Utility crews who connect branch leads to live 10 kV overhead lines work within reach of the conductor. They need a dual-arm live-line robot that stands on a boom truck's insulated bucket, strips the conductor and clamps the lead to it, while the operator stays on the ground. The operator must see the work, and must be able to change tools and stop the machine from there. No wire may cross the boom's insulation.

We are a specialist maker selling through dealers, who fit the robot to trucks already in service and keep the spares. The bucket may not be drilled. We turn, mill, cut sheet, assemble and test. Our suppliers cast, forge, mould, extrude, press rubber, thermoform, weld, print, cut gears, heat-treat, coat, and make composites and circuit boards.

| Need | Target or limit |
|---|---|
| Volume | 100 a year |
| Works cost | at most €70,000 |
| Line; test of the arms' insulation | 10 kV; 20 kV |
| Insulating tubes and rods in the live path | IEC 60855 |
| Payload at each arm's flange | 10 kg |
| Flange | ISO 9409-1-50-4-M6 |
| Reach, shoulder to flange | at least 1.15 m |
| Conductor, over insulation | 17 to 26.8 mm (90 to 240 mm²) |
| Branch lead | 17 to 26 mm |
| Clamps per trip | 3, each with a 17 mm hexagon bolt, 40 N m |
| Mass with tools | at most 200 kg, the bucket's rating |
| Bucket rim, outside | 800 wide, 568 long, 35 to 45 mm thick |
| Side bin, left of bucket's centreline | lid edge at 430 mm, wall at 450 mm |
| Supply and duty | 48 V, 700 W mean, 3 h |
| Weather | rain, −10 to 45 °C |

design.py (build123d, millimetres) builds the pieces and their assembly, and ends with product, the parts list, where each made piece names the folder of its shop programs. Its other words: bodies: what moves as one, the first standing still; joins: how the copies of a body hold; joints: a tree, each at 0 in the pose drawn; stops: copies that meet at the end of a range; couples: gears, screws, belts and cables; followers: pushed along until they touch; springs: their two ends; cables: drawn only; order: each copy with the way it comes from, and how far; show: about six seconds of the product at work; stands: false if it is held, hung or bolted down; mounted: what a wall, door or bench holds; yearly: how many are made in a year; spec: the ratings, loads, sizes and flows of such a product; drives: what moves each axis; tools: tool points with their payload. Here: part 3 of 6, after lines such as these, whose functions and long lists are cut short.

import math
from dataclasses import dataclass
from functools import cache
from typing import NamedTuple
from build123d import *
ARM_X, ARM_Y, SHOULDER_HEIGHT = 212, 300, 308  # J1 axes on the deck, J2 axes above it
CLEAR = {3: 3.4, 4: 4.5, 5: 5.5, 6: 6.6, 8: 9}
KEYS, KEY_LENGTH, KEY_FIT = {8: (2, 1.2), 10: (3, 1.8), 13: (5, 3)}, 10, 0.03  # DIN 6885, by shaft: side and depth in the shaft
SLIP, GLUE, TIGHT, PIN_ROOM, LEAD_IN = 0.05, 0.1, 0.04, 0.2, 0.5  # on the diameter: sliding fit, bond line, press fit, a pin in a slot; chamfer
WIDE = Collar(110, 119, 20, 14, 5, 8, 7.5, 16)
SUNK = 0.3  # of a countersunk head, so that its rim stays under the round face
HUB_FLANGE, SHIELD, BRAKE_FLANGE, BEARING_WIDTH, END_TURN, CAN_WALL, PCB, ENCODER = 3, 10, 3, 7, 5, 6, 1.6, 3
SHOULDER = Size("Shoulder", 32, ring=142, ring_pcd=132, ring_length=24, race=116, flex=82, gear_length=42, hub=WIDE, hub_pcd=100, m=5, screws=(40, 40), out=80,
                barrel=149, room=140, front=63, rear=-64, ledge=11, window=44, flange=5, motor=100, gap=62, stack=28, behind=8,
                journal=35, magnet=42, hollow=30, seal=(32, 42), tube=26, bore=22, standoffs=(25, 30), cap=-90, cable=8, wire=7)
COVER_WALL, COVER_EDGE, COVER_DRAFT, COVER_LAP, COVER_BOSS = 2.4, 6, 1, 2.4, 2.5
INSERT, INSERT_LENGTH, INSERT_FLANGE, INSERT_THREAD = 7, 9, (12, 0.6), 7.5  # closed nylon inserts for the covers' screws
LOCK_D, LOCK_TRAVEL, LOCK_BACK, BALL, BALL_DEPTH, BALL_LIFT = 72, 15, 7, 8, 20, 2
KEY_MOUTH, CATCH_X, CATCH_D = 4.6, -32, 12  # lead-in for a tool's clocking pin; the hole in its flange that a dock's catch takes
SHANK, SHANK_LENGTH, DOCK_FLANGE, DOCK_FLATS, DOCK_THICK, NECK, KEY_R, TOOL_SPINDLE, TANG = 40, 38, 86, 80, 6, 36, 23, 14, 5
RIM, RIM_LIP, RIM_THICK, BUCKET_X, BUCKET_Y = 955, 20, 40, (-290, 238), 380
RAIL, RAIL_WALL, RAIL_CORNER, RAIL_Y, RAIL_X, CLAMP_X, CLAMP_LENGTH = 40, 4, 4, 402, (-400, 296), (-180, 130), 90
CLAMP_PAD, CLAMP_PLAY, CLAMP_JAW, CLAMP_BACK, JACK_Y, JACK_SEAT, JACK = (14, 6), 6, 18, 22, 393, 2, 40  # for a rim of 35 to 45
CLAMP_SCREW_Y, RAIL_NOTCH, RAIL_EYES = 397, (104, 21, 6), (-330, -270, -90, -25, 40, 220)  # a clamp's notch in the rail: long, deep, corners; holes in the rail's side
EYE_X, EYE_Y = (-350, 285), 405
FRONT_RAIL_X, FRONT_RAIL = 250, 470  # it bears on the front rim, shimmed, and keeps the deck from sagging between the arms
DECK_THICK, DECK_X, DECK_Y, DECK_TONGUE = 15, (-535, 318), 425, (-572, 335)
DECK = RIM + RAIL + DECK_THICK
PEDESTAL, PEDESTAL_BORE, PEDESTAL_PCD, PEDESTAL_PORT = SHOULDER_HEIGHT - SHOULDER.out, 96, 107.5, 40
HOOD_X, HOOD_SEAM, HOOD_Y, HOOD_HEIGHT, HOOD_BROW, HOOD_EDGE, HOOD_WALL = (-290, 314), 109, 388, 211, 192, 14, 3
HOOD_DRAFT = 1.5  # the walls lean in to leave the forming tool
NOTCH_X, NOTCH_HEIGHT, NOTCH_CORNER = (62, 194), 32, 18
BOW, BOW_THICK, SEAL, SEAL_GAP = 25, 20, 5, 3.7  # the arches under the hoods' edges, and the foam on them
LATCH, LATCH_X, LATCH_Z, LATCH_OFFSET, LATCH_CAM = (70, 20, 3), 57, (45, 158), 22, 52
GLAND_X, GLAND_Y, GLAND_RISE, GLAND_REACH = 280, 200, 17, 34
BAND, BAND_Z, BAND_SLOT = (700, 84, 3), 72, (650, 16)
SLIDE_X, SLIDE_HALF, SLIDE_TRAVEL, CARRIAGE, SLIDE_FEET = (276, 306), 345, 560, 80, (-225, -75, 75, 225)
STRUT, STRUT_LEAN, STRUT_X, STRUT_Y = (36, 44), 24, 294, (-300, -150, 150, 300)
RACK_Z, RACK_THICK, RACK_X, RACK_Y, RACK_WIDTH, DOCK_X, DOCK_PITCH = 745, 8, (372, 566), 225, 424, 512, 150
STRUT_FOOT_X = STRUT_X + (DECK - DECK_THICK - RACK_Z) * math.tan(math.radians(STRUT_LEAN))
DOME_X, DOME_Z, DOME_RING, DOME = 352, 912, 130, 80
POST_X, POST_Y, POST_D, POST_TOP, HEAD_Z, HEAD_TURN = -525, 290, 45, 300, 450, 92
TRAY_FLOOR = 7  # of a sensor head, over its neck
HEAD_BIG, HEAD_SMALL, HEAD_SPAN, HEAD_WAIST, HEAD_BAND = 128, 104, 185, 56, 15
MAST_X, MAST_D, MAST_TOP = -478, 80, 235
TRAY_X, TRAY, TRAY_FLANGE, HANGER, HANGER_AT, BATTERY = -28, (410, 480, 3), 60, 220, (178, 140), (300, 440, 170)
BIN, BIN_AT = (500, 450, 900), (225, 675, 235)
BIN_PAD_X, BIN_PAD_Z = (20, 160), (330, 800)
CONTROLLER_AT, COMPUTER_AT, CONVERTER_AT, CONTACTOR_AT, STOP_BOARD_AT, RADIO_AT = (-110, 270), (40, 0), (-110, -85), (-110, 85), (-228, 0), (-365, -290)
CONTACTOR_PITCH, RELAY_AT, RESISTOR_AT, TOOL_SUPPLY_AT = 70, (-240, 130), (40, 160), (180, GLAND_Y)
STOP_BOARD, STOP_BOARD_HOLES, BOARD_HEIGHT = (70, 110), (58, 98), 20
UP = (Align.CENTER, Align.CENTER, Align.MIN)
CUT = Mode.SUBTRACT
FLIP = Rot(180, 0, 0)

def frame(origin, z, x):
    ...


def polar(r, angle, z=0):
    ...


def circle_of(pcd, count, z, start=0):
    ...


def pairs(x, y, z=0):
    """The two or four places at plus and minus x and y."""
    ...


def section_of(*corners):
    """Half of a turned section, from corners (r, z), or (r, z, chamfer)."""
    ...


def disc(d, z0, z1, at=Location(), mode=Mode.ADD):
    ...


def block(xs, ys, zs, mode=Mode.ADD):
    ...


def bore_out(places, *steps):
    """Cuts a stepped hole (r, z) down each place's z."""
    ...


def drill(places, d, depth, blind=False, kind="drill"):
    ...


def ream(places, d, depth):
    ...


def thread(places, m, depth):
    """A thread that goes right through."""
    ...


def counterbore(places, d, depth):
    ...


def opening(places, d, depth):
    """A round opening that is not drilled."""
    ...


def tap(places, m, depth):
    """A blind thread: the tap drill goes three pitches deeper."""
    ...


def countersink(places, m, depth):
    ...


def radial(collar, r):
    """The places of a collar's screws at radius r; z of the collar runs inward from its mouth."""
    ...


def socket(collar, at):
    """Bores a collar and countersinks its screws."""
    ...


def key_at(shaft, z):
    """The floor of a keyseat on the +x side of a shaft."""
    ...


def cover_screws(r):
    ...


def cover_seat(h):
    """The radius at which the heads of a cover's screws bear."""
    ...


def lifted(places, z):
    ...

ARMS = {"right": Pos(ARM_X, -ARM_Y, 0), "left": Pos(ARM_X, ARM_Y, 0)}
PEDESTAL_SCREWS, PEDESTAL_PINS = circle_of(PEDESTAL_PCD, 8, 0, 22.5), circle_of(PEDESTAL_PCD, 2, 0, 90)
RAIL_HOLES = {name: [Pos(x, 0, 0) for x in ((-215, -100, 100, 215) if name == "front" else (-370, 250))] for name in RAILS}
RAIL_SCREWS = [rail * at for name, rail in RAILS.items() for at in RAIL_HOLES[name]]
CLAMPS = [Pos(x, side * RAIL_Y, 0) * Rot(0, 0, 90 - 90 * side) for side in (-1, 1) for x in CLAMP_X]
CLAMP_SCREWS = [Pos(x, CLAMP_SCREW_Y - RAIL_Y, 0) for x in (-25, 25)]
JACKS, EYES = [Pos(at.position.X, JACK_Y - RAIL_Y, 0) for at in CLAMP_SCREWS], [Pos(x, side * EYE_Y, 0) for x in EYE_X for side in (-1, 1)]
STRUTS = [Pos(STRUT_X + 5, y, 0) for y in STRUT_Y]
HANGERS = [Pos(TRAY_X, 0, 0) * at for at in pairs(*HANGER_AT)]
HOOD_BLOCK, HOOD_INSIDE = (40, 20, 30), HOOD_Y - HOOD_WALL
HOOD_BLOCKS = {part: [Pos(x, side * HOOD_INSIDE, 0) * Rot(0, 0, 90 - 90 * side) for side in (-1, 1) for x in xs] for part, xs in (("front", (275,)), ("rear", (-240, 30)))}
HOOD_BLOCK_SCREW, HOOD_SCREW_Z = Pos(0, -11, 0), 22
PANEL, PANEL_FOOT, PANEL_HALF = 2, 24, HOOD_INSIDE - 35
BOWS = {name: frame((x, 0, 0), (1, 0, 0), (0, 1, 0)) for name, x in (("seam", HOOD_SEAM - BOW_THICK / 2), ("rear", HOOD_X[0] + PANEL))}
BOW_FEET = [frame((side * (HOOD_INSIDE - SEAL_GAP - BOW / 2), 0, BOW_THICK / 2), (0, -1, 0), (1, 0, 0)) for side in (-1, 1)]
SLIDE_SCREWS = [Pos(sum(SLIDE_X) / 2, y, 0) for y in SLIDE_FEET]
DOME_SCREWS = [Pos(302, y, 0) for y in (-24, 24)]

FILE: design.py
POSTS_AT = [Pos(POST_X, y, 0) for y in (-POST_Y, POST_Y)]
FOOT_SCREWS, MAST_AT = circle_of(66, 3, 0), Pos(MAST_X, 0, 0)
MAST_SCREWS = circle_of(MAST_D - 10, 3, 0)
PANEL_SCREWS = [Pos(HOOD_X[0] + 14, y, 0) for y in (-300, -110, 110, 300)]
CONTROLLERS = [Pos(CONTROLLER_AT[0], side * CONTROLLER_AT[1], 0) for side in (-1, 1)]
UNITS = {"controller": ((250, 150, 140), pairs(133, 55)), "computer": ((130, 190, 70), pairs(45, 103)), "converter": ((100, 80, 45), pairs(58, 0)),
         "contactor": ((56, 56, 62), pairs(36, 0)), "radio": ((84, 110, 150), pairs(0, 63)), "relay": ((45, 100, 76), pairs(0, 57)),
         "resistor": ((70, 28, 26), pairs(43, 0)), "tool supply": ((90, 50, 40), pairs(53, 0))}
UNIT_PLACES = {"controller": CONTROLLERS, "computer": [Pos(*COMPUTER_AT)], "converter": [Pos(*CONVERTER_AT)], "contactor": [Pos(*CONTACTOR_AT) * Pos(0, y) for y in (0, CONTACTOR_PITCH)],
               "radio": [Pos(*RADIO_AT)], "relay": [Pos(*RELAY_AT)], **{name: [Pos(x, -y), Pos(x, y)] for name, (x, y) in (("resistor", RESISTOR_AT), ("tool supply", TOOL_SUPPLY_AT))}}
BOARD_POSTS = [Pos(*STOP_BOARD_AT) * at for at in pairs(STOP_BOARD_HOLES[0] / 2, STOP_BOARD_HOLES[1] / 2)]
DECK_WINDOWS = [(-110, -270, 210, 100), (-110, 270, 210, 100), (40, 0, 90, 150), (-400, -140, 170, 130), (-400, 140, 170, 130), (-110, 0, 110, 60), (215, 0, 80, 150)]
DOME_CABLE, CABLE_HOLE = Pos(300, 0, 0), 20
DECK_CABLES, PEDESTAL_CABLE = [*POSTS_AT, MAST_AT, DOME_CABLE], frame((-WIDE.outside / 2, 0, PEDESTAL_PORT), (-1, 0, 0), (0, 0, 1))


def make_deck():
    with BuildPart() as p:
        with BuildSketch() as s:
            for back, half in ((DECK_X[0], DECK_Y), DECK_TONGUE):
                with Locations(((back + DECK_X[1]) / 2, 0)):
                    Rectangle(DECK_X[1] - back, 2 * half)
            fillet(s.vertices(), 15)
            for x, y, length, width in DECK_WINDOWS:
                with Locations((x, y)):
                    RectangleRounded(length, width, 15, mode=CUT)
        extrude(amount=-DECK_THICK)
        through = lambda places, d: drill(places, d, DECK_THICK)
        through([arm * at for arm in ARMS.values() for at in PEDESTAL_SCREWS] + SLIDE_SCREWS, CLEAR[6])
        thread(RAIL_SCREWS, 6, DECK_THICK)
        ream([arm * at for arm in ARMS.values() for at in PEDESTAL_PINS], 6, DECK_THICK)
        through(STRUTS + HANGERS + [clamp * at for clamp in CLAMPS for at in CLAMP_SCREWS], CLEAR[8])
        through([lug * HOOD_BLOCK_SCREW for lugs in HOOD_BLOCKS.values() for lug in lugs] + [MAST_AT * at for at in MAST_SCREWS], CLEAR[5])
        through([Pos((bow * at).position) for bow in BOWS.values() for at in BOW_FEET], CLEAR[5])
        through(DOME_SCREWS, CLEAR[4])
        thread(EYES, 10, DECK_THICK)
        thread([unit * at for name, (_, holes) in UNITS.items() for unit in UNIT_PLACES[name] for at in holes] + PANEL_SCREWS + [post * at for post in POSTS_AT for at in FOOT_SCREWS], 5, DECK_THICK)
        tap(BOARD_POSTS, 3, 9)
        through(DECK_CABLES, CABLE_HOLE)
    return p.part


def make_pedestal():
    r = WIDE.outside / 2
    with BuildPart() as p:
        revolve(section_of((PEDESTAL_BORE / 2, 0), (r, 0, LEAD_IN), (r, PEDESTAL, LEAD_IN), (PEDESTAL_BORE / 2, PEDESTAL)), Axis.Z)
        socket(WIDE, Pos(0, 0, PEDESTAL) * FLIP)
        tap([at * FLIP for at in PEDESTAL_SCREWS], 6, 17)
        drill([at * FLIP for at in PEDESTAL_PINS], 6.1, 12, blind=True)
        drill([PEDESTAL_CABLE], CABLE_HOLE, 16)
    return p.part


def rail_ends(name):
    return (-FRONT_RAIL / 2, FRONT_RAIL / 2) if name == "front" else RAIL_X


def make_rail(name):
    """Screwed to the deck from inside, through holes in its underside."""
    start, end = rail_ends(name)
    with BuildPart() as p:
        with BuildSketch(Plane.YZ.offset(start)):
            with Locations((0, -RAIL / 2)):
                RectangleRounded(RAIL, RAIL, RAIL_CORNER)
                RectangleRounded(RAIL - 2 * RAIL_WALL, RAIL - 2 * RAIL_WALL, 0.5, mode=CUT)
        extrude(amount=end - start)
        drill(RAIL_HOLES[name], CLEAR[6], RAIL_WALL)
        drill([at * FLIP for at in lifted(RAIL_HOLES[name], -RAIL)], 11, RAIL_WALL)
        if name != "front":
            side = 1 if name == "left" else -1
            drill([Pos(x, side * (EYE_Y - RAIL_Y), 0) for x in EYE_X], 11, RAIL_WALL)
            drill([frame((x, side * RAIL / 2, -RAIL / 2), (0, side, 0), (1, 0, 0)) for x in RAIL_EYES], 10, RAIL_WALL)
            drill([Pos(x + at.position.X, side * at.position.Y, 0) for x in CLAMP_X for at in CLAMP_SCREWS], CLEAR[8], RAIL_WALL)
            length, deep, corner = RAIL_NOTCH
            with BuildSketch(Plane.XZ.offset(-side * RAIL / 2)):
                with Locations(*[(x, -RAIL_WALL) for x in CLAMP_X]):
                    RectangleRounded(length, RAIL + corner, corner, align=(Align.CENTER, Align.MAX))
            extrude(amount=side * deep, mode=CUT)
    return p.part


def make_rim_clamp():
    """Its head stands in a notch of the rail and is screwed to the deck almost in line with the two jack screws, so that nothing pries and no hollow
    is crushed. These are set to 8 N m (5 kN each); a full 25 N m puts 19 kN on a deck screw, which yields at 23, and 110 MPa in the clamp."""
    head, toe, back = RAIL_WALL + 1 - RAIL / 2, BUCKET_Y + 2 - RAIL_Y, DECK_Y - RAIL_Y
    top, chin, foot, inner = RAIL - RAIL_WALL, RAIL_WALL + 1, -RIM_THICK - CLAMP_PAD[1] - CLAMP_PLAY, back - CLAMP_BACK
    with BuildPart() as p:
        with BuildSketch(Plane.YZ) as s:
            Polygon((head, chin), (inner, chin), (inner, foot), (toe, foot), (toe, foot - CLAMP_JAW), (back, foot - CLAMP_JAW), (back, top), (head, top), align=None)
            fillet([v for v in s.vertices() if v.X in (inner, head)], 3)
            fillet([v for v in s.vertices() if v.X == back and v.Y < 0], 8)
        extrude(amount=CLAMP_LENGTH / 2, both=True)
        tap(lifted(CLAMP_SCREWS, top), 8, 20)
        thread([at * FLIP for at in lifted(JACKS, foot - CLAMP_JAW)], 8, CLAMP_JAW)
    return p.part


def make_rim_pad():
    width, thick = CLAMP_PAD
    with BuildPart() as p:
        Box(CLAMP_LENGTH, width, thick, align=UP)
        counterbore([Pos(at.position.X, 0, 0) * FLIP for at in JACKS], 8.5, JACK_SEAT)
    return p.part


def make_hanger():
    """Ribbed insulating post between deck and battery tray."""
    ribs = [corner for z in range(30, HANGER - 30, 20) for corner in ((20, z), (14, z), (14, z + 12), (20, z + 12))]
    with BuildPart() as p:
        revolve(section_of((0, 0), (20, 0, 1), *ribs, (20, HANGER, 1), (0, HANGER)), Axis.Z)
        tap([FLIP, Pos(0, 0, HANGER)], 8, 24)
    return p.part


BATTERY_SCREWS = pairs(120, 190)


def make_battery_tray():
    length, width, t = TRAY
    with BuildPart() as p:
        with BuildSketch(Plane.YZ):
            RectangleRounded(width, 400, 2 * t, align=(Align.CENTER, Align.MIN))
            with Locations((0, t)):
                RectangleRounded(width - 2 * t, 400, t, align=(Align.CENTER, Align.MIN), mode=CUT)
            with Locations((0, TRAY_FLANGE)):
                Rectangle(2 * width, 400, align=(Align.CENTER, Align.MIN), mode=CUT)
        extrude(amount=length / 2, both=True)
        drill(pairs(*HANGER_AT, t), CLEAR[8], t)
        drill(lifted(BATTERY_SCREWS, t), CLEAR[6], t)
    return p.part


def make_battery():
    with BuildPart() as p:
        with BuildSketch():
            RectangleRounded(*BATTERY[:2], 10)
        extrude(amount=BATTERY[2])
        block((-110, -55), (-22, 22), (BATTERY[2], BATTERY[2] + 14))  # socket
        drill([at * FLIP for at in BATTERY_SCREWS], 6, 14)
    return p.part


def make_unit(name):
    """A bought box on two screwed feet, with cooling ribs on top."""
    (length, width, height), holes = UNITS[name]
    x, y = max(at.position.X for at in holes), max(at.position.Y for at in holes)
    with BuildPart() as p:
        with BuildSketch():
            RectangleRounded(length, width, 27 if name == "contactor" else 4)
        extrude(amount=height)
        block((-max(x + 7, length / 2 - 27), max(x + 7, length / 2 - 27)), (-y - 7, y + 7), (0, 3))
        if name in ("controller", "computer", "converter", "tool supply"):
            with Locations((0, 0, height)), GridLocations(1, 14, 1, width // 14 - 1):
                Box(length, 7, 12, mode=CUT)
        if name == "radio":
            for at in pairs(0, 36):
                disc(9, height, height + 55, at)
        drill(lifted(holes, 3), CLEAR[5], 3)
    return p.part


def make_stop_board():
    with BuildPart() as p:
        with BuildSketch():
            RectangleRounded(*STOP_BOARD, 3)
        extrude(amount=PCB)
        drill(pairs(STOP_BOARD_HOLES[0] / 2, STOP_BOARD_HOLES[1] / 2, PCB), 3.2, PCB)
    return p.part


LEAN = math.tan(math.radians(HOOD_DRAFT))
HOOD_FACE = frame((HOOD_X[1] - BAND_Z * LEAN, 0, BAND_Z), (1, 0, LEAN), (0, 1, 0))
HOSE_GLANDS, GLAND_TURN = {"right": Pos(GLAND_X, -GLAND_Y, 0), "left": Pos(GLAND_X, GLAND_Y, 0)}, {"right": -125, "left": -215}
HOOD_SCREW = frame((0, -HOOD_SCREW_Z * LEAN, HOOD_SCREW_Z), (0, 1, LEAN), (1, 0, 0))  # on a block's slanted face; the rear hood comes off from outside
HOOD_SLOPE = (HOOD_HEIGHT - HOOD_BROW) / (HOOD_X[1] - HOOD_SEAM)
HOOD_HOLE, SLOT_SCREWS = WIDE.outside + 6, (-45, 45)
BEAM_Z = HOOD_HEIGHT - HOOD_WALL - SEAL_GAP - BOW / 2
LATCHES = [frame((LATCH_X, side * (HOOD_Y - z * LEAN), z), (0, side, LEAN), (1, 0, 0)) for side in (-1, 1) for z in LATCH_Z]
BOW_SCREWS = {"seam": [Pos(side * ARM_Y + y, BEAM_Z, 0) * FLIP for side in (-1, 1) for y in SLOT_SCREWS],
              "rear": [Pos(y, BEAM_Z, 0) * FLIP for y in (-300, -100, 100, 300)] + [Pos(side * 366, 100, 0) * FLIP for side in (-1, 1)]}


def front_hood_body(inset, back=HOOD_SEAM, foot=0):
    """The front hood's outside or, inset by its wall, the tool that it is formed over."""
    x, y, seat = HOOD_X[1] - inset, HOOD_Y - inset, SHOULDER.barrel / 2 + 2.5
    with BuildPart() as p:
        with BuildSketch(Plane.XY.offset(foot)):
            with Locations((x - foot * LEAN - 300, 0)):
                RectangleRounded(600, 2 * (y - foot * LEAN), 18 - inset - foot * LEAN)
        extrude(amount=HOOD_HEIGHT + 10 - foot, taper=HOOD_DRAFT)
        split(bisect_by=Plane((HOOD_X[1], 0, HOOD_BROW), z_dir=(HOOD_SLOPE, 0, 1)).offset(-inset), keep=Keep.BOTTOM)
        fillet(p.faces().sort_by(Axis.Z)[-1].edges(), HOOD_EDGE - 2 - inset)
        boss = Solid.make_cone(seat - inset, seat - inset - 3, 30 - inset)
        with Locations(*lifted(ARMS.values(), HOOD_HEIGHT - 29)):
            add(boss.fillet(5 - inset, boss.edges().group_by(Axis.Z)[-1]))
        split(bisect_by=Plane.YZ.offset(back))
    return p.part


def notch():
    with BuildSketch(Plane.XZ) as s:
        with Locations((sum(NOTCH_X) / 2, 0)):
            RectangleRounded(NOTCH_X[1] - NOTCH_X[0], 2 * NOTCH_HEIGHT, NOTCH_CORNER)
    extrude(s.sketch, DECK_Y, both=True, mode=CUT)


def make_front_hood():
    """The arms' holes are open to the back, so that it slides off forward with the arms in place."""
    with BuildPart() as p:
        add(front_hood_body(0, HOOD_SEAM + 0.5, 0.5))
        add(front_hood_body(HOOD_WALL, HOOD_SEAM - 5, -5), mode=CUT)
        opening(lifted(ARMS.values(), HOOD_HEIGHT + 2), HOOD_HOLE, 8)
        for y in (-ARM_Y, ARM_Y):
            block((HOOD_SEAM, ARM_X), (y - HOOD_HOLE / 2, y + HOOD_HOLE / 2), (HOOD_BROW, HOOD_HEIGHT + 2), CUT)
        drill([hood_top(at) for at in HOSE_GLANDS.values()], 16.5, 6)
        with BuildSketch(Plane(HOOD_FACE.position, x_dir=(0, 1, 0), z_dir=(1, 0, 0))):
            SlotOverall(BAND_SLOT[0] + 6, BAND_SLOT[1] + 4)
        extrude(amount=6, both=True, mode=CUT)
        notch()
    return p.part


def make_slot_cover():
    """Fills the front hood's slot behind an arm and stays on the bow; two gutters lie under its joints. Its part of the boss is solid."""
    half, back = HOOD_HOLE / 2 - 0.5, HOOD_SEAM + BOW_THICK / 2
    roof = lambda x, under: (x, HOOD_BROW + (HOOD_X[1] - x) * HOOD_SLOPE - under)
    with BuildPart() as p:
        add(front_hood_body(0, HOOD_SEAM + 0.5))
        split(bisect_by=Plane(hood_top(ARMS["left"])).offset(-HOOD_WALL))
        block((HOOD_SEAM, ARM_X - 25), (ARM_Y - half, ARM_Y + half), (HOOD_BROW, HOOD_HEIGHT + 2), Mode.INTERSECT)
        for side in (1, -1):
            for y0, y1, top in ((half - 4, half, 1), (half - 4, half + 9, HOOD_WALL + 0.4)):
                with BuildSketch(Plane.XZ.offset(-ARM_Y - side * y0)):
                    Polygon(roof(back + 0.5, HOOD_WALL + 2.4), roof(back + 40, HOOD_WALL + 2.4), roof(back + 40, top), roof(back + 0.5, top), align=None)
                extrude(amount=y1 - y0, dir=(0, side, 0))
        for y in SLOT_SCREWS:
            block((back, back + 14), (ARM_Y + y - 6, ARM_Y + y + 6), (BEAM_Z - 6, roof(back + 14, 0.5)[1]))
        opening([ARMS["left"] * Pos(0, 0, HOOD_HEIGHT + 2)], HOOD_HOLE - 1, HOOD_HEIGHT - HOOD_BROW)
        drill([frame((back, ARM_Y + y, BEAM_Z), (-1, 0, 0), (0, 1, 0)) for y in SLOT_SCREWS], 3.2, 12)
    return p.part


def hood_top(at):
    return frame((at.position.X, at.position.Y, HOOD_BROW + (HOOD_X[1] - at.position.X) * HOOD_SLOPE), (HOOD_SLOPE, 0, 1), (0, 1, 0))


def hose_gland(side):
    return hood_top(HOSE_GLANDS[side]) * Rot(0, 0, GLAND_TURN[side])


def hood_section(inset):
    with BuildSketch() as s:
        y, top = HOOD_Y - inset, HOOD_HEIGHT - inset
        Polygon((-y, 0), (y, 0), (y - top * LEAN, top), (top * LEAN - y, top), align=None)
        fillet(s.vertices().group_by(Axis.Y)[-1], max(HOOD_EDGE - inset, 6))
    return s.sketch


def arch(outer, inner):
    extrude(hood_section(outer), BOW_THICK, dir=(0, 0, 1))
    extrude(hood_section(inner), BOW_THICK, dir=(0, 0, 1), mode=CUT)


def make_bow(name):
    """Carries the hoods' edges and their seal; the rear one also takes a blow on the stop button."""
    inset = HOOD_WALL + SEAL_GAP
    with BuildPart() as p:
        arch(inset, inset + BOW)
        tap(BOW_FEET, 5, 12)
        if name == "seam":
            drill(BOW_SCREWS[name], CLEAR[4], BOW_THICK)
        else:
            tap(BOW_SCREWS[name], 5, 12)
    return p.part


def make_hood_seal():
    """As thick as it is before the hoods press it."""
    with BuildPart() as p:
        arch(HOOD_WALL + SEAL_GAP - SEAL, HOOD_WALL + SEAL_GAP)
    return p.part


def make_hood_latch():
    length, width, thick = LATCH
    with BuildPart() as p:
        with BuildSketch():
            with Locations((-LATCH_OFFSET, 0)):
                RectangleRounded(length, width, 4)
        extrude(amount=thick)
        with BuildSketch(Plane.XY.offset(thick)):  # the outline of its folding lever
            with Locations((-LATCH_OFFSET, 0)):
                RectangleRounded(length - 6, width - 6, 2)
                RectangleRounded(length - 8, width - 8, 1, mode=CUT)
        extrude(amount=-1, mode=CUT)
        disc(16, -12, 0)
    return p.part

def make_latch_cam():
    """Its tongue draws the hood onto the bow's leg."""
    face = -HOOD_WALL - SEAL_GAP - BOW
    with BuildPart() as p:
        disc(22, -14, -HOOD_WALL)
        disc(16, face - 3, -14)
        block((0, LATCH_CAM), (-7, 7), (face - 3, face))
        opening([Pos(0, 0, -HOOD_WALL)], 16, 10)
    return p.part


def make_rear_hood():
    with BuildPart() as p:
        for inset, mode in ((0, Mode.ADD), (HOOD_WALL, CUT)):
            extrude(Plane.YZ.offset(HOOD_X[0]) * hood_section(inset), HOOD_SEAM - 0.5 - HOOD_X[0], dir=(1, 0, 0), mode=mode)
        notch()
        drill([at * HOOD_SCREW * Pos(0, 0, HOOD_WALL) for at in HOOD_BLOCKS["rear"]], CLEAR[4], HOOD_WALL)
        drill(LATCHES, 16.5, HOOD_WALL + 0.1)
    return p.part


def make_hood_block():
    length, width, height = HOOD_BLOCK
    with BuildPart() as p:
        with BuildSketch(Plane.YZ):
            Polygon((-width, 0), (0, 0), (-height * LEAN, height), (-width, height), align=None)
        extrude(amount=length / 2, both=True)
        tap([HOOD_BLOCK_SCREW * FLIP], 5, 12)
        tap([HOOD_SCREW], 4, 11)
    return p.part


PANEL_FACE = frame((HOOD_X[0], 0, 0), (-1, 0, 0), (0, -1, 0))
STOP_BUTTON_AT, RESET_BUTTON_AT, ISOLATOR_AT = Pos(-150, 160, 0), Pos(-205, 160, 0), Pos(-70, 120, 0)
KEY_SWITCH_AT, CHARGE_SOCKET_AT, FAN_AT, INLETS = Pos(40, 160, 0), Pos(10, 125, 0), Pos(130, 120, 0), [Pos(x, 120, 0) for x in (-290, 290)]
PANEL_GLANDS, FAN_HOLES, COWL = [Pos(x, 45, 0) for x in (6, 85)], pairs(35.75, 35.75), (90, 96, 25)
STAY_SCREWS = [BOWS["rear"] * at * Pos(0, 0, PANEL) for at in BOW_SCREWS["rear"]]
VENTS = [at * Pos(0, y, 0) for at in (FAN_AT, *INLETS) for y in range(-24, 25, 12)]


def make_rear_panel():
    with BuildPart() as p:
        extrude(Plane.YZ.offset(HOOD_X[0]) * hood_section(HOOD_WALL + 0.5), PANEL, dir=(1, 0, 0))
        split(bisect_by=Plane.XY.offset(8))
        with BuildSketch(Plane.XZ):
            with Locations((HOOD_X[0], 0)):
                RectangleRounded(60, 60, 2 * PANEL, align=Align.MIN)
                with Locations((PANEL, PANEL)):
                    RectangleRounded(60, 60, PANEL, align=Align.MIN, mode=CUT)
                Rectangle(PANEL_FOOT, 8, align=Align.MIN, mode=Mode.INTERSECT)
        extrude(amount=PANEL_HALF, both=True)
        drill(lifted(PANEL_SCREWS, PANEL), CLEAR[5], PANEL)
        drill([PANEL_FACE * at for at in (STOP_BUTTON_AT, RESET_BUTTON_AT, ISOLATOR_AT, KEY_SWITCH_AT, CHARGE_SOCKET_AT)], 22.3, PANEL)
        drill([PANEL_FACE * at for at in PANEL_GLANDS], 16.5, PANEL)
        drill(STAY_SCREWS, CLEAR[5], PANEL)
        drill([PANEL_FACE * vent * at for vent in (FAN_AT, *INLETS) for at in FAN_HOLES], CLEAR[4], PANEL)
        with BuildSketch(Plane(PANEL_FACE)):
            with Locations(*VENTS):
                SlotOverall(58, 6)
        extrude(amount=-PANEL, mode=CUT)
    return p.part


def make_stop_button():
    with BuildPart() as p:
        revolve(section_of((0, -14), (11, -14, 1), (11, 0), (15, 0), (15, 10), (10, 10), (10, 18), (20, 18), (20, 30, 5), (0, 30)), Axis.Z)
    return p.part


def make_contact_block():
    with BuildPart() as p:
        disc(30, -16, -PANEL)
        block((-10, 10), (-14, 14), (-48, -16))
        drill([Pos(0, 0, -PANEL)], 22, 13.5)
    return p.part


def make_key_switch():
    with BuildPart() as p:
        revolve(section_of((0, -14), (11, -14, 1), (11, 0), (15, 0), (15, 10, 1), (9, 10), (9, 16, 1), (0, 16)), Axis.Z)
        block((-1, 1), (-4, 4), (10, 16), CUT)
    return p.part


def make_reset_button():
    with BuildPart() as p:
        revolve(section_of((0, -14), (11, -14, 1), (11, 0), (15, 0), (15, 10, 1), (12, 10), (12, 8), (0, 8)), Axis.Z)
    return p.part


def make_isolator_handle():
    with BuildPart() as p:
        revolve(section_of((0, -14), (11, -14, 1), (11, 0), (26, 0), (26, 8, 2), (0, 8)), Axis.Z)
        block((-24, 24), (-5, 5), (8, 30))
    return p.part


def make_isolator():
    with BuildPart() as p:
        disc(34, -16, -PANEL)
        block((-25, 25), (-25, 25), (-57, -16))
        drill([Pos(0, 0, -PANEL)], 22, 13.5)
    return p.part


def make_cowl():
    """Open downward only."""
    width, height, depth = COWL
    with BuildPart() as p:
        with BuildSketch():
            RectangleRounded(width, height, 4)
        extrude(amount=depth)
        chamfer(p.edges().filter_by(Axis.X).group_by(Axis.Z)[-1].sort_by(Axis.Y)[-1], 3)
        block((-31, 31), (-height, height / 2 - 6), (0, depth - 2), CUT)
        drill([at * FLIP for at in FAN_HOLES], 4, 10)
    return p.part


def make_charge_socket():
    with BuildPart() as p:
        revolve(section_of((0, -30), (9, -30, 1), (9, -14), (11, -14, 1), (11, 0), (15, 0), (15, 3), (13, 3), (13, 16, 2), (0, 16)), Axis.Z)
    return p.part


def make_fan():
    with BuildPart() as p:
        with BuildSketch():
            RectangleRounded(80, 80, 4)
            Circle(37, mode=CUT)
            Circle(16)
            with PolarLocations(26, 7):
                Rectangle(24, 7, rotation=20)
        extrude(amount=-25)
        drill(FAN_HOLES, CLEAR[4], 25)
    return p.part


def make_front_band():
    with BuildPart() as p:
        with BuildSketch():
            RectangleRounded(*BAND[:2], 4)
            SlotOverall(*BAND_SLOT, mode=CUT)
        extrude(amount=BAND[2])
    return p.part


CARRIAGE_SCREWS = [frame((SLIDE_X[1], y, BAND_Z), (1, 0, 0), (0, 1, 0)) for y in (-22, 22)]
SLIDER, SLIDER_X, SLIDER_BALL = (124, 100, 78), HOOD_X[1] + BAND[2] + 1, 92
SLIDER_SPACER, SLIDER_BACK = (66, 12), frame((SLIDER_X, 0, BAND_Z), (-1, 0, 0), (0, 1, 0))
SLIDER_SCREWS = [frame((SLIDER_X + SLIDER[2] - 10, side * SLIDER[0] / 2, BAND_Z), (0, side, 0), (1, 0, 0)) for side in (1, -1)]


def make_slide_axis():
    with BuildPart() as p:
        block(SLIDE_X, (-SLIDE_HALF, SLIDE_HALF), (BAND_Z - 32, BAND_Z + 32))
        free = (SLIDE_TRAVEL + CARRIAGE) / 2
        block((SLIDE_X[1] - 14, SLIDE_X[1]), (-free, free), (BAND_Z - 20, BAND_Z + 20), CUT)
        block((SLIDE_X[1] - 22, SLIDE_X[1] - 8), (-free, free), (BAND_Z - 26, BAND_Z + 26), CUT)
        block((SLIDE_X[0] - 60, SLIDE_X[0]), (-130, -85), (BAND_Z - 22, BAND_Z + 22))  # motor
        for at in SLIDE_SCREWS:
            block(SLIDE_X, (at.position.Y - 12, at.position.Y + 12), (0, BAND_Z - 32))
        drill([at * FLIP for at in SLIDE_SCREWS], 6, 14)
    return p.part


def make_slide_carriage():
    with BuildPart() as p:
        block((SLIDE_X[1] - 21.95, SLIDE_X[1] - 8.05), (-CARRIAGE / 2, CARRIAGE / 2), (BAND_Z - 25.95, BAND_Z + 25.95))
        block((SLIDE_X[1] - 9, SLIDE_X[1]), (-CARRIAGE / 2, CARRIAGE / 2), (BAND_Z - 19, BAND_Z + 19))
        drill(CARRIAGE_SCREWS, 4, 14)
    return p.part


def make_slider_housing():
    width, height, depth = SLIDER
    with BuildPart() as p:
        with BuildSketch(Plane.YZ.offset(SLIDER_X)):
            with Locations((0, BAND_Z)):
                RectangleRounded(width, height, 24)
        extrude(amount=depth)
        chamfer(p.edges().group_by(Axis.X)[-1], 2)
        opening([SLIDER_BACK * FLIP * Pos(0, 0, depth)], SLIDER_BALL + 0.6, depth - 4)
        drill([SLIDER_BACK * at for at in pairs(22, 0)], CLEAR[4], 4)
        drill([SLIDER_BACK], 7, 4)
        drill(SLIDER_SCREWS, CLEAR[4], 17)
        counterbore(SLIDER_SCREWS, 9, 8)
    return p.part


def make_slider_spacer():
    """It reaches through the band's slot."""
    width, height = SLIDER_SPACER
    with BuildPart() as p:
        block((SLIDE_X[1], SLIDER_X), (-width / 2, width / 2), (BAND_Z - height / 2, BAND_Z + height / 2))
        drill([SLIDER_BACK * FLIP * at for at in pairs(22, 0)], CLEAR[4], SLIDER_X - SLIDE_X[1])
        drill([SLIDER_BACK * FLIP], 7, SLIDER_X - SLIDE_X[1])
    return p.part


def make_ball_camera(d, length, flange=None):
    """A camera under a dome of diameter d, on a body of that length."""
    with BuildPart() as p:
        Sphere(d / 2)
        split(bisect_by=Plane.XY)
        disc(d, -length, 0)
        if flange:
            disc(flange, -length, 3 - length)
    return p.part


SLIDER_BALL_X = SLIDER_X + SLIDER[2] + 10
SLIDER_CAMERA_HOLES = [frame((side * SLIDER_BALL / 2, 0, -20), (side, 0, 0), (0, 0, 1)) for side in (1, -1)]


def make_slider_camera():
    with BuildPart() as p:
        add(make_ball_camera(SLIDER_BALL, 60))
        drill(SLIDER_CAMERA_HOLES, 4, 12)
    return p.part


DOME_FACE = frame((DOME_X, 0, DOME_Z - DECK), (1, 0, 0), (0, 1, 0))
DOME_RING_SCREWS = pairs(53, 0)


def make_dome_bracket():
    back = DOME_SCREWS[0].position.X - 16
    with BuildPart() as p:
        disc(DOME_RING - 8, back - DOME_X, 0, DOME_FACE)
        block((back, DECK_X[1]), (-34, 34), (DOME_Z - DECK, -DECK_THICK))
        fillet([e for e in p.edges().filter_by(Axis.X) if abs(abs(e.center().Y) - 34) < 0.01 and e.center().Z < -DECK_THICK - 1], 10)
        opening([DOME_FACE], DOME, DOME_X - back - 3)
        drill([DOME_FACE * at for at in DOME_RING_SCREWS], 3.2, 14, blind=True)
        drill(lifted(DOME_SCREWS, -DECK_THICK), 3.2, 18, blind=True)
        drill(lifted([DOME_CABLE], -DECK_THICK), 14, 50)
    return p.part


def make_dome_ring():
    r = DOME_RING / 2
    with BuildPart() as p:
        revolve(section_of((DOME / 2 + 7.3, 0), (r, 0), (r, 22, 9), (DOME / 2 + 0.3, 22, 2), (DOME / 2 + 0.3, 3), (DOME / 2 + 7.3, 3)), Axis.Z)
        drill(lifted(DOME_RING_SCREWS, 22), CLEAR[4], 22)
        counterbore(lifted(DOME_RING_SCREWS, 22), 8.5, 16)
    return p.part


STRUT_LENGTH, STRUT_TILT = (DECK - DECK_THICK - RACK_Z) / math.cos(math.radians(STRUT_LEAN)), Rot(0, -STRUT_LEAN, 0)
STRUT_SCREW = frame((STRUT[0] / 2, 0, -STRUT_LENGTH / 2), (1, 0, 0), (0, 1, 0))


def make_strut():
    half, level = STRUT[0] / 2, STRUT_TILT.inverse()
    rise = half * math.tan(math.radians(STRUT_LEAN))
    with BuildPart() as p:
        with BuildSketch(Plane.XZ):
            Polygon((-half, rise), (-half, rise - STRUT_LENGTH), (half, -rise - STRUT_LENGTH), (half, -rise), align=None)
        extrude(amount=STRUT[1] / 2, both=True)
        tap([level * Pos(5, 0, 0), Pos(0, 0, -STRUT_LENGTH) * level * Pos(-5, 0, 0) * FLIP], 8, 24)
        tap([STRUT_SCREW], 5, 14)
    return p.part


RACK_STRUTS = [Pos(STRUT_FOOT_X - 5, y, 0) for y in (-75, 75)]
DOCKS, DOCK_SCREWS, DOCK_THICKNESS, DOCK_THROAT = (-DOCK_PITCH, 0, DOCK_PITCH), [Pos(DOCK_X, y, 0) for y in (-75, 75)], 12, NECK - 4
DOCK_ENDS, FINGER, FINGER_ROOT, FINGER_SLIT = (-75, 30), 10, -57, 6  # from the tool's axis


def dock_slots(width, throat):
    with BuildSketch() as s:
        with Locations(*[(DOCK_X, y) for y in DOCKS]):
            Circle(width / 2)
            Rectangle(70, throat, align=(Align.MIN, Align.CENTER))
    return s.sketch


RAMP_FOOT, RAMP_WING, RAMP_X, RAMP_ANGLE = 12, 8.5, (-26, 7), 30
RAMP_HEIGHT = DOCK_THICK + LOCK_BACK + LOCK_TRAVEL - 1
RAMP_TOE = RAMP_X[1] + RAMP_HEIGHT / math.tan(math.radians(RAMP_ANGLE))
RAMPS = [Pos(DOCK_X, y + side * (DOCK_FLATS + 0.6 + RAMP_FOOT) / 2, 0) for y in DOCKS for side in (-1, 1)]
RAMP_SCREWS = [Pos(x, 0, 0) for x in (-16, 10)]


def make_release_ramp():
    """A pair of them clocks a tool by its flats, holds its flange down, and lifts the coupler's sleeve as the arm slides the tool in."""
    foot, wing, under = RAMP_FOOT / 2, RAMP_FOOT / 2 + RAMP_WING, DOCK_THICK + 0.5
    half = [(foot, 0), (foot, under), (wing, under), (wing, RAMP_HEIGHT)]
    with BuildPart() as p:
        with BuildSketch(Plane.YZ.offset(RAMP_X[0])):
            Polygon(*half, *[(-y, z) for y, z in half[::-1]], align=None)
        extrude(amount=RAMP_TOE - RAMP_X[0])
        split(bisect_by=Plane((RAMP_TOE, 0, 0), z_dir=(RAMP_HEIGHT, 0, RAMP_TOE - RAMP_X[1])), keep=Keep.BOTTOM)
        tap([at * FLIP for at in RAMP_SCREWS], 5, 11)
    return p.part


# A catch behind each tool, from the tool's axis and the plate's top
CATCH_PIVOT, CATCH_THICK, CATCH_SWING, CATCH_TOOTH, CATCH_NOSE = (-86, 16), 5, 7, 4, 5
CATCH_SPRING_X, CATCH_STOP_X, CATCH_SLOT, CATCH_BACK = CATCH_PIVOT[0] + 12, CATCH_PIVOT[0] + 23, (-58, -25, 9), -54
CATCH_BLOCK_X, CATCH_CHEEKS, CATCH_FOOT = (-94, -58), (20, 24), (44, 5)
CATCH_SPRING, CATCH_SEAT = dict(wire=1, outer=8, active_coils=7, free_length=22, fitted_length=16), 4  # 22 N, which is 5 N at the nose
CATCH_PINS = [frame((x, CATCH_CHEEKS[0] / 2, CATCH_PIVOT[1]), (0, 1, 0), (1, 0, 0)) for x in (CATCH_PIVOT[0], CATCH_STOP_X)]
CATCHES, CATCH_SCREWS = [Pos(DOCK_X, y, 0) for y in DOCKS], [Pos(sum(CATCH_BLOCK_X) / 2, y, 0) for y in (-16, 16)]


def make_dock_catch():
    """Its tooth stands in a docked tool's flange, and a pull only draws it further in. The coupler's sleeve presses its nose down on the way to
    the ramps, so that a tool leaves only on an arm. A flange that slides in rides over the tooth's slope."""
    (x, z), tooth, nose, top = CATCH_PIVOT, CATCH_X - 3.5, 4 - LOCK_D / 2, RAMP_HEIGHT + CATCH_NOSE
    front, under, half, seat = CATCH_BACK + 8, -0.5, 6, CATCH_SEAT + CATCH_SPRING["fitted_length"]
    arm = CATCH_STOP_X - x
    play = math.degrees(PIN_ROOM / 2 / arm)
    with BuildPart() as p:
        with BuildSketch(Plane.XZ) as s:
            Polygon((x - half, z - half), (x + half, z - half), (x + half, seat), (CATCH_STOP_X - 5.5, seat), (CATCH_STOP_X - 5.5, z - half), (CATCH_BACK, z - half), (CATCH_BACK, -8), (tooth + 8.5, -8),
                    (tooth + 8.5, under), (tooth + 1.5, CATCH_TOOTH), (tooth, CATCH_TOOTH), (tooth, under), (front, under), (front, top - 10), (nose, top - 8), (nose, top - 1), (nose - 1, top),
                    (front, top), (x - half, top - 5), align=None)
            fillet([v for v in s.vertices() if v.X < x - 1 or abs(v.X - CATCH_BACK) < 0.01], 3)
            ends = [Vector(x, z) + Vector(polar(arm, angle)) for angle in (play, CATCH_SWING - play)]
            SlotCenterPoint((ends[0] + ends[1]) / 2, ends[1], 4 + PIN_ROOM, mode=CUT)  # the second pin stops it both ways
        extrude(amount=CATCH_THICK / 2, both=True)
        drill([frame((x, CATCH_THICK / 2, z), (0, 1, 0), (1, 0, 0))], 4.1, CATCH_THICK)
    return p.part


def make_catch_block():
    (width, height), (foot, thick), gap = CATCH_CHEEKS, CATCH_FOOT, CATCH_THICK / 2 + 0.3
    half = [(foot / 2, 0), (foot / 2, thick), (width / 2, thick), (width / 2, height), (gap, height), (gap, thick)]
    with BuildPart() as p:
        with BuildSketch(Plane.YZ.offset(CATCH_BLOCK_X[0])):
            Polygon(*half, *[(-y, z) for y, z in half[::-1]], align=None)
        extrude(amount=CATCH_BLOCK_X[1] - CATCH_BLOCK_X[0])
        counterbore([Pos(CATCH_SPRING_X, 0, height)], CATCH_SPRING["outer"] + 0.5, height - CATCH_SEAT)
        ream(CATCH_PINS, 4, width)
        drill(lifted(CATCH_SCREWS, thick), CLEAR[5], thick)
    return p.part


def catch_slots(front=CATCH_SLOT[1]):
    back, _, width = CATCH_SLOT
    with Locations(*[at * Pos((back + front) / 2, 0, 0) for at in CATCHES]):
        RectangleRounded(front - back, width, 1, mode=CUT)


def make_rack_plate():
    with BuildPart() as p:
        with BuildSketch():
            with Locations((sum(RACK_X) / 2, 0)):
                RectangleRounded(RACK_X[1] - RACK_X[0], RACK_WIDTH, 30)
            with Locations(*[(RACK_X[0] + 27, y) for y in DOCKS]):
                SlotOverall(70, 30, rotation=90, mode=CUT)
            catch_slots(0)
        extrude(amount=-RACK_THICK)
        extrude(dock_slots(NECK + 4, NECK + 4), -RACK_THICK, mode=CUT)
        drill(RACK_STRUTS, CLEAR[8], RACK_THICK)
        thread(DOCK_SCREWS + [catch * at for catch in CATCHES for at in CATCH_SCREWS], 5, RACK_THICK)
        countersink([ramp * at * Pos(0, 0, -RACK_THICK) * FLIP for ramp in RAMPS for at in RAMP_SCREWS], 5, RACK_THICK)
    return p.part


def make_dock():
    """Three forks whose throats the tools' necks snap through, up to a backstop, and which centre them for the coupler. A finger gives 2 mm over 65 with 60 N, at 20 MPa."""
    (back, front), seat = DOCK_ENDS, (NECK + 0.1) / 2
    slit = lambda y, end: SlotCenterPoint((DOCK_X + (end + FINGER_ROOT + FINGER_SLIT / 2) / 2, y), (DOCK_X + end, y), FINGER_SLIT, mode=CUT)
    with BuildPart() as p:
        with BuildSketch():
            with Locations((DOCK_X + (back + front) / 2, 0)):
                RectangleRounded(front - back, 2 * DOCK_PITCH + 88, 6)
            add(dock_slots(2 * seat, DOCK_THROAT), mode=CUT)
            catch_slots()
            for y in DOCKS:
                for side in (1, -1):
                    slit(y + side * (seat + FINGER + FINGER_SLIT / 2), front + FINGER_SLIT)
                    slit(y + side * (seat - FINGER_SLIT / 2 - 0.05), 0)
                with Locations((DOCK_X + 12, y)):
                    Polygon((0, -DOCK_THROAT / 2), (20, -NECK / 2 - 1.5), (20, NECK / 2 + 1.5), (0, DOCK_THROAT / 2), align=None, mode=CUT)
        extrude(amount=-DOCK_THICKNESS)
        drill(DOCK_SCREWS, CLEAR[5], DOCK_THICKNESS)
    return p.part


def make_post_foot():
    r = POST_D / 2
    with BuildPart() as p:
        revolve(section_of((r - 4, 0), (40, 0, LEAD_IN), (40, 8, LEAD_IN), (r + 4.5, 8), (r + 4.5, 70, 1), (r + GLUE, 70, LEAD_IN), (r + GLUE, 30), (r - 4, 30)), Axis.Z)
        drill(lifted(FOOT_SCREWS, 8), CLEAR[5], 8)
    return p.part


HEAD_TRAY, HEAD_LID, NECK_SCREWS = 26, 20, circle_of(36, 3, 0)
NECK_HEIGHT = HEAD_Z - HEAD_TRAY - POST_TOP
HEAD_SCREWS = [Pos(-54, 0, 0), Pos(HEAD_SPAN / 2 + 5, 16, 0), Pos(HEAD_SPAN / 2 + 5, -16, 0)]


def make_sensor_neck():
    r, plug = POST_D / 2, POST_D / 2 - 3 - GLUE
    with BuildPart() as p:
        revolve(section_of((8, -30), (plug, -30, LEAD_IN), (plug, 0), (r + 4.5, 0, LEAD_IN), (r + 4.5, 45, 3), (16, 45), (16, NECK_HEIGHT - 16), (r + 1, NECK_HEIGHT - 16), (r + 1, NECK_HEIGHT, LEAD_IN), (8, NECK_HEIGHT)), Axis.Z)
        tap(lifted(NECK_SCREWS, NECK_HEIGHT), 4, 11)
    return p.part


def head_outline(inset=0):
    with BuildSketch() as s:
        Circle(HEAD_BIG / 2 - inset)
        with Locations((HEAD_SPAN, 0)):
            Circle(HEAD_SMALL / 2 - inset)
        Rectangle(HEAD_SPAN, HEAD_WAIST - 2 * inset, align=(Align.MIN, Align.CENTER))
        fillet([v for v in s.vertices() if abs(abs(v.Y) - HEAD_WAIST / 2 + inset) < 0.01], 40 + inset)
    return s.sketch


def make_head_shell(lid):
    """The orange lid of a sensor head or, upside down, its tray."""
    height = HEAD_LID if lid else HEAD_TRAY
    with BuildPart() as p:
        extrude(head_outline(), height)
        fillet(p.edges().group_by(Axis.Z)[-1], 14)
        room = extrude(head_outline(3), height - 3, mode=Mode.PRIVATE)
        add(room.fillet(11, room.edges().group_by(Axis.Z)[-1]), mode=CUT)
        for at in HEAD_SCREWS:
            disc(12, 0, height - 5, at)
        if lid:
            for at in (Pos(0, 0, 0), Pos(HEAD_SPAN, 0, 0)):
                disc(DOME + 8, 3, height - 2, at)
                drill([at * Pos(0, 0, height)], DOME + 0.6, height)
            drill([at * FLIP for at in HEAD_SCREWS], 3.2, 12)
        else:
            bore_out(lifted(HEAD_SCREWS, height), (4.2, 0), (4.2, 5 - height), (CLEAR[4] / 2, 5 - height), (CLEAR[4] / 2, -height), (0, -height))
            disc(2 * POST_D, height - TRAY_FLOOR, height - 2)
            drill(lifted(NECK_SCREWS, height), CLEAR[4], TRAY_FLOOR)
            drill([Pos(0, 0, height)], 16, TRAY_FLOOR)
    return p.part


def make_head_band():
    with BuildPart() as p:
        extrude(head_outline(), HEAD_BAND)
        drill([Pos(x, 0, HEAD_BAND) for x in (0, HEAD_SPAN)], DOME - 14, HEAD_BAND)
        drill(lifted(HEAD_SCREWS, HEAD_BAND), CLEAR[4], HEAD_BAND)
    return p.part


def make_antenna():
    with BuildPart() as p:
        revolve(section_of((0, 0), (DOME / 2 + 3, 0), (DOME / 2 + 3, 3), (DOME / 2, 3), (DOME / 2, 34, 9), (0, 34)), Axis.Z)
    return p.part


def make_scanner_mast():
    with BuildPart() as p:
        disc(MAST_D, 0, MAST_TOP)
        opening([Pos(0, 0, MAST_TOP)], MAST_D - 20, MAST_TOP)
        tap([at * FLIP for at in MAST_SCREWS] + lifted(MAST_SCREWS, MAST_TOP), 5, 13)
    return p.part


def make_scanner():
    with BuildPart() as p:
        revolve(section_of((0, 0), (43, 0), (43, 5), (30, 5), (30, 12), (30, 20), (29, 22), (29, 60), (30, 62), (30, 78, 6), (0, 78)), Axis.Z)
        drill(lifted(MAST_SCREWS, 5), CLEAR[5], 5)
    return p.part


BIN_BOLTS = [frame((x, BIN_AT[1] - BIN[1] / 2 + 6, z), (0, 1, 0), (1, 0, 0)) for x in (BIN_PAD_X[0] + 20, BIN_PAD_X[1] - 20) for z in BIN_PAD_Z]
BUCKET_INSERTS = [Pos(0, BUCKET_Y + 25 - at.position.Y, 0) * at for at in BIN_BOLTS]


def tub(length, width, z0, z1, corner, wall, at):
    """An open box with rounded corners and a rounded foot."""
    for inset, mode in ((0, Mode.ADD), (wall, CUT)):
        solid = Solid.make_box(length - 2 * inset, width - 2 * inset, z1 - z0, Plane((at[0] - length / 2 + inset, at[1] - width / 2 + inset, z0 + inset)))
        solid = solid.fillet(corner - inset, solid.edges().filter_by(Axis.Z))
        add(solid.fillet(corner / 2 - inset, solid.edges().group_by(Axis.Z)[0]), mode=mode)


def make_bucket():
    length, middle, wall = BUCKET_X[1] - BUCKET_X[0], sum(BUCKET_X) / 2, -BUCKET_Y
    with BuildPart() as p:
        with BuildSketch(Plane.XY.offset(RIM)):
            with Locations((middle, 0)):
                RectangleRounded(length + 2 * RIM_LIP, 2 * (BUCKET_Y + RIM_LIP), 70)
        extrude(amount=-RIM_THICK)
        with BuildSketch(Plane.XY.offset(215)):  # the rib that the boom's bracket grips
            with Locations((BUCKET_X[0] - 105, 0)):
                RectangleRounded(230, 2 * BUCKET_Y - 100, 30)
        extrude(amount=RIM - RIM_THICK - 230)
        block((BUCKET_X[0] - 160, BUCKET_X[0] + 10), (-270, 270), (30, 216))
        with BuildSketch(Plane.XZ.offset(BUCKET_Y - 2)):  # step
            with Locations((middle, 262)):
                RectangleRounded(360, 200, 40)
        extrude(amount=10)
        with BuildSketch(Plane.XZ.offset(BUCKET_Y)):
            with Locations((middle, 255)):
                RectangleRounded(300, 120, 30)
        extrude(amount=75, taper=8)
        block((middle - 115, middle + 115), (wall - 62, wall - 12), (250, 320), CUT)
        for z in BIN_PAD_Z:
            block(BIN_PAD_X, (BUCKET_Y - 2, BUCKET_Y + 25), (z - 30, z + 30))
        for side in (1, -1):  # heads of the bolts in the rib
            for z in (727, 842):
                disc(20, -2, 7, frame((BUCKET_X[0] - 95, side * (BUCKET_Y - 50), z), (0, side, 0), (1, 0, 0)))
        tub(length, 2 * BUCKET_Y, 0, RIM, 56, 8, (middle, 0))
        drill(BUCKET_INSERTS, 8, 22)
    return p.part


def make_side_bin():
    (length, width, height), (x, y, z) = BIN, BIN_AT
    with BuildPart() as p:
        with BuildSketch(Plane.XY.offset(z + height)):
            with Locations((x, y)):
                RectangleRounded(length + 40, width + 40, 60)
        extrude(amount=-16)
        for pad in BIN_PAD_Z:
            block(BIN_PAD_X, (BUCKET_Y + 25, y - width / 2 + 2), (pad - 30, pad + 30))
        tub(length, width, z, z + height, 44, 6, (x, y))
        drill(BIN_BOLTS, CLEAR[8], 60)
    return p.part


# ================================================================ where each copy goes, what it moves with, and in which order
PLACES, BODIES, JOINS, JOINTS, COUPLES, DRIVES, STOPS, SPRINGS, FOLLOWERS, CABLES, GROUPS, TOOLS = {}, {"base": []}, [], [], [], [], [], [], [], [], [], []
X, Y, Z = Vector(1, 0, 0), Vector(0, 1, 0), Vector(0, 0, 1)
ON_DECK = Pos(0, 0, DECK)
ORANGE, ORANGE_RUBBER, BLACK = "#f08408 plastic", "#f08408 rubber", "black plastic"


def copy_of(piece, body, at):
    PLACES.setdefault(piece, []).append(at)
    BODIES.setdefault(body, []).append(name := f"{piece}-{len(PLACES[piece])}")
    return name


def spot(at, x=0, y=0, z=0):
    return [round(v, 3) for v in (at * Pos(x, y, z)).position]


def way(at, direction):
    return [round(v, 6) for v in ((at * Pos(direction)).position - at.position).normalized()]


class Steps:
    """A list of assembly steps in one frame; done() makes it a group that is built aside."""

    def __init__(self, at):
        self.at, self.steps = at, []

    def put(self, names, side=None, travel=0, **words):
        self.steps.append({"put": list(names), **({"from": way(self.at, side), "travel": travel} if side else {}), **words})

    def fit(self, piece, body, side=None, travel=0, at=Location(), join=None, **words):
        name = copy_of(piece, body, self.at * at)
        self.put([name], side, travel, **words)
        if join:
            JOINS.append([name, *join])
        return name

    def unit(self, parts, side, travel, at=Location()):
        names = [copy_of(piece, body, self.at * at) for piece, body in parts]
        self.put(names, side, travel)
        return names

    def screws(self, piece, body, places, travel=None):
        """Each goes in along its own axis."""
        sides = {}
        for at in places:
            sides.setdefault(tuple(way(self.at * at, Z)), []).append(copy_of(piece, body, self.at * at))
        for side, names in sides.items():
            self.steps.append({"put": names, "from": list(side), "travel": travel or float(piece.rpartition("x")[2]) + 2})
        return [name for names in sides.values() for name in names]

    def collar(self, collar, body, mouth, length=None):
        self.screws(f"Countersunk screw M{collar.m}x{length or collar.screw}", body, [mouth * at for at in radial(collar, collar.outside / 2 - SUNK)])

    def bearing(self, piece, turning, still, side, travel, at, shaft):
        inner, outer = self.unit([(f"{piece} inner ring", turning), (f"{piece} outer ring", still)], side, travel, at)
        JOINS.append([inner, shaft, "press"])
        return outer

    def key(self, body, shaft, z, at=Location(), out=None):
        """It goes into its seat from the side; out: the way on from there, if it lies in a pocket."""
        seat = at * key_at(shaft, z)
        path = [[5 * v for v in way(self.at * seat, Z)]] + ([[25 * v for v in way(self.at, out)]] if out else [])
        self.fit(f"Key {KEYS[shaft][0]}x{KEY_LENGTH}", body, at=seat, path=path)

    def done(self, name):
        GROUPS.append({"group": name, "steps": self.steps})
        return ["@" + name]


def hinge(name, on, at, axis, **words):
    JOINTS.append({"name": name, "type": "hinge", "on": on, "moves": name, "at": spot(at), "axis": way(at, axis), **words})


def cable(d, *stations, finish="black rubber"):
    """Stations are (body, frame, point, direction)."""
    CABLES.append({"d": d, "finish": finish, "through": [[body, spot(at, *point), way(at, Vector(direction))] for body, at, point, direction in stations]})


def run(d, *corners, at=ON_DECK, finish="black rubber"):
    """A fixed cable along straight runs, bent to three diameters at the corners."""
    points = [Vector(c) for c in corners]
    ways = [(b - a).normalized() for a, b in zip(points, points[1:])]
    stations = [(points[0], ways[0])]
    for corner, before, after in zip(points[1:], ways, ways[1:]):
        back = (3 * d + 1) * math.tan(math.radians(before.get_angle(after)) / 2)
        stations += [(corner - before * back, before), (corner + after * back, after)]
    cable(d, *[("base", at, tuple(p), tuple(w)) for p, w in stations + [(points[-1], ways[-1])]], finish=finish)


def backward(stations):
    return [(body, at, point, tuple(-v for v in direction)) for body, at, point, direction in stations[::-1]]


def copy_at(piece, at):
    return next(f"{piece}-{k}" for k, place in enumerate(PLACES[piece], 1) if (place.position - at.position).length < 0.01)


def fit_ring(g, piece, body, at, seats):
    """The two halves of a boot or mouth ring, bonded to their seats and to each other."""
    halves = [g.fit(piece, body, Vector(way(at, side)), 62, at * Rot(0, 0, turn), join=(seat, "glue")) for side, turn, seat in zip((Y, -Y), (0, 180), seats)]
    JOINS.append([*halves, "glue"])
    return halves


def fit_casting(g, piece, h, body, at=Location()):
    casting = g.fit(piece, body, at=at)
    inserts = g.screws("Cover insert", body, [at * p for p in cover_screws(cover_seat(h) - COVER_BOSS)], INSERT_LENGTH + 2)
    JOINS.extend([insert, casting, "glue"] for insert in inserts)
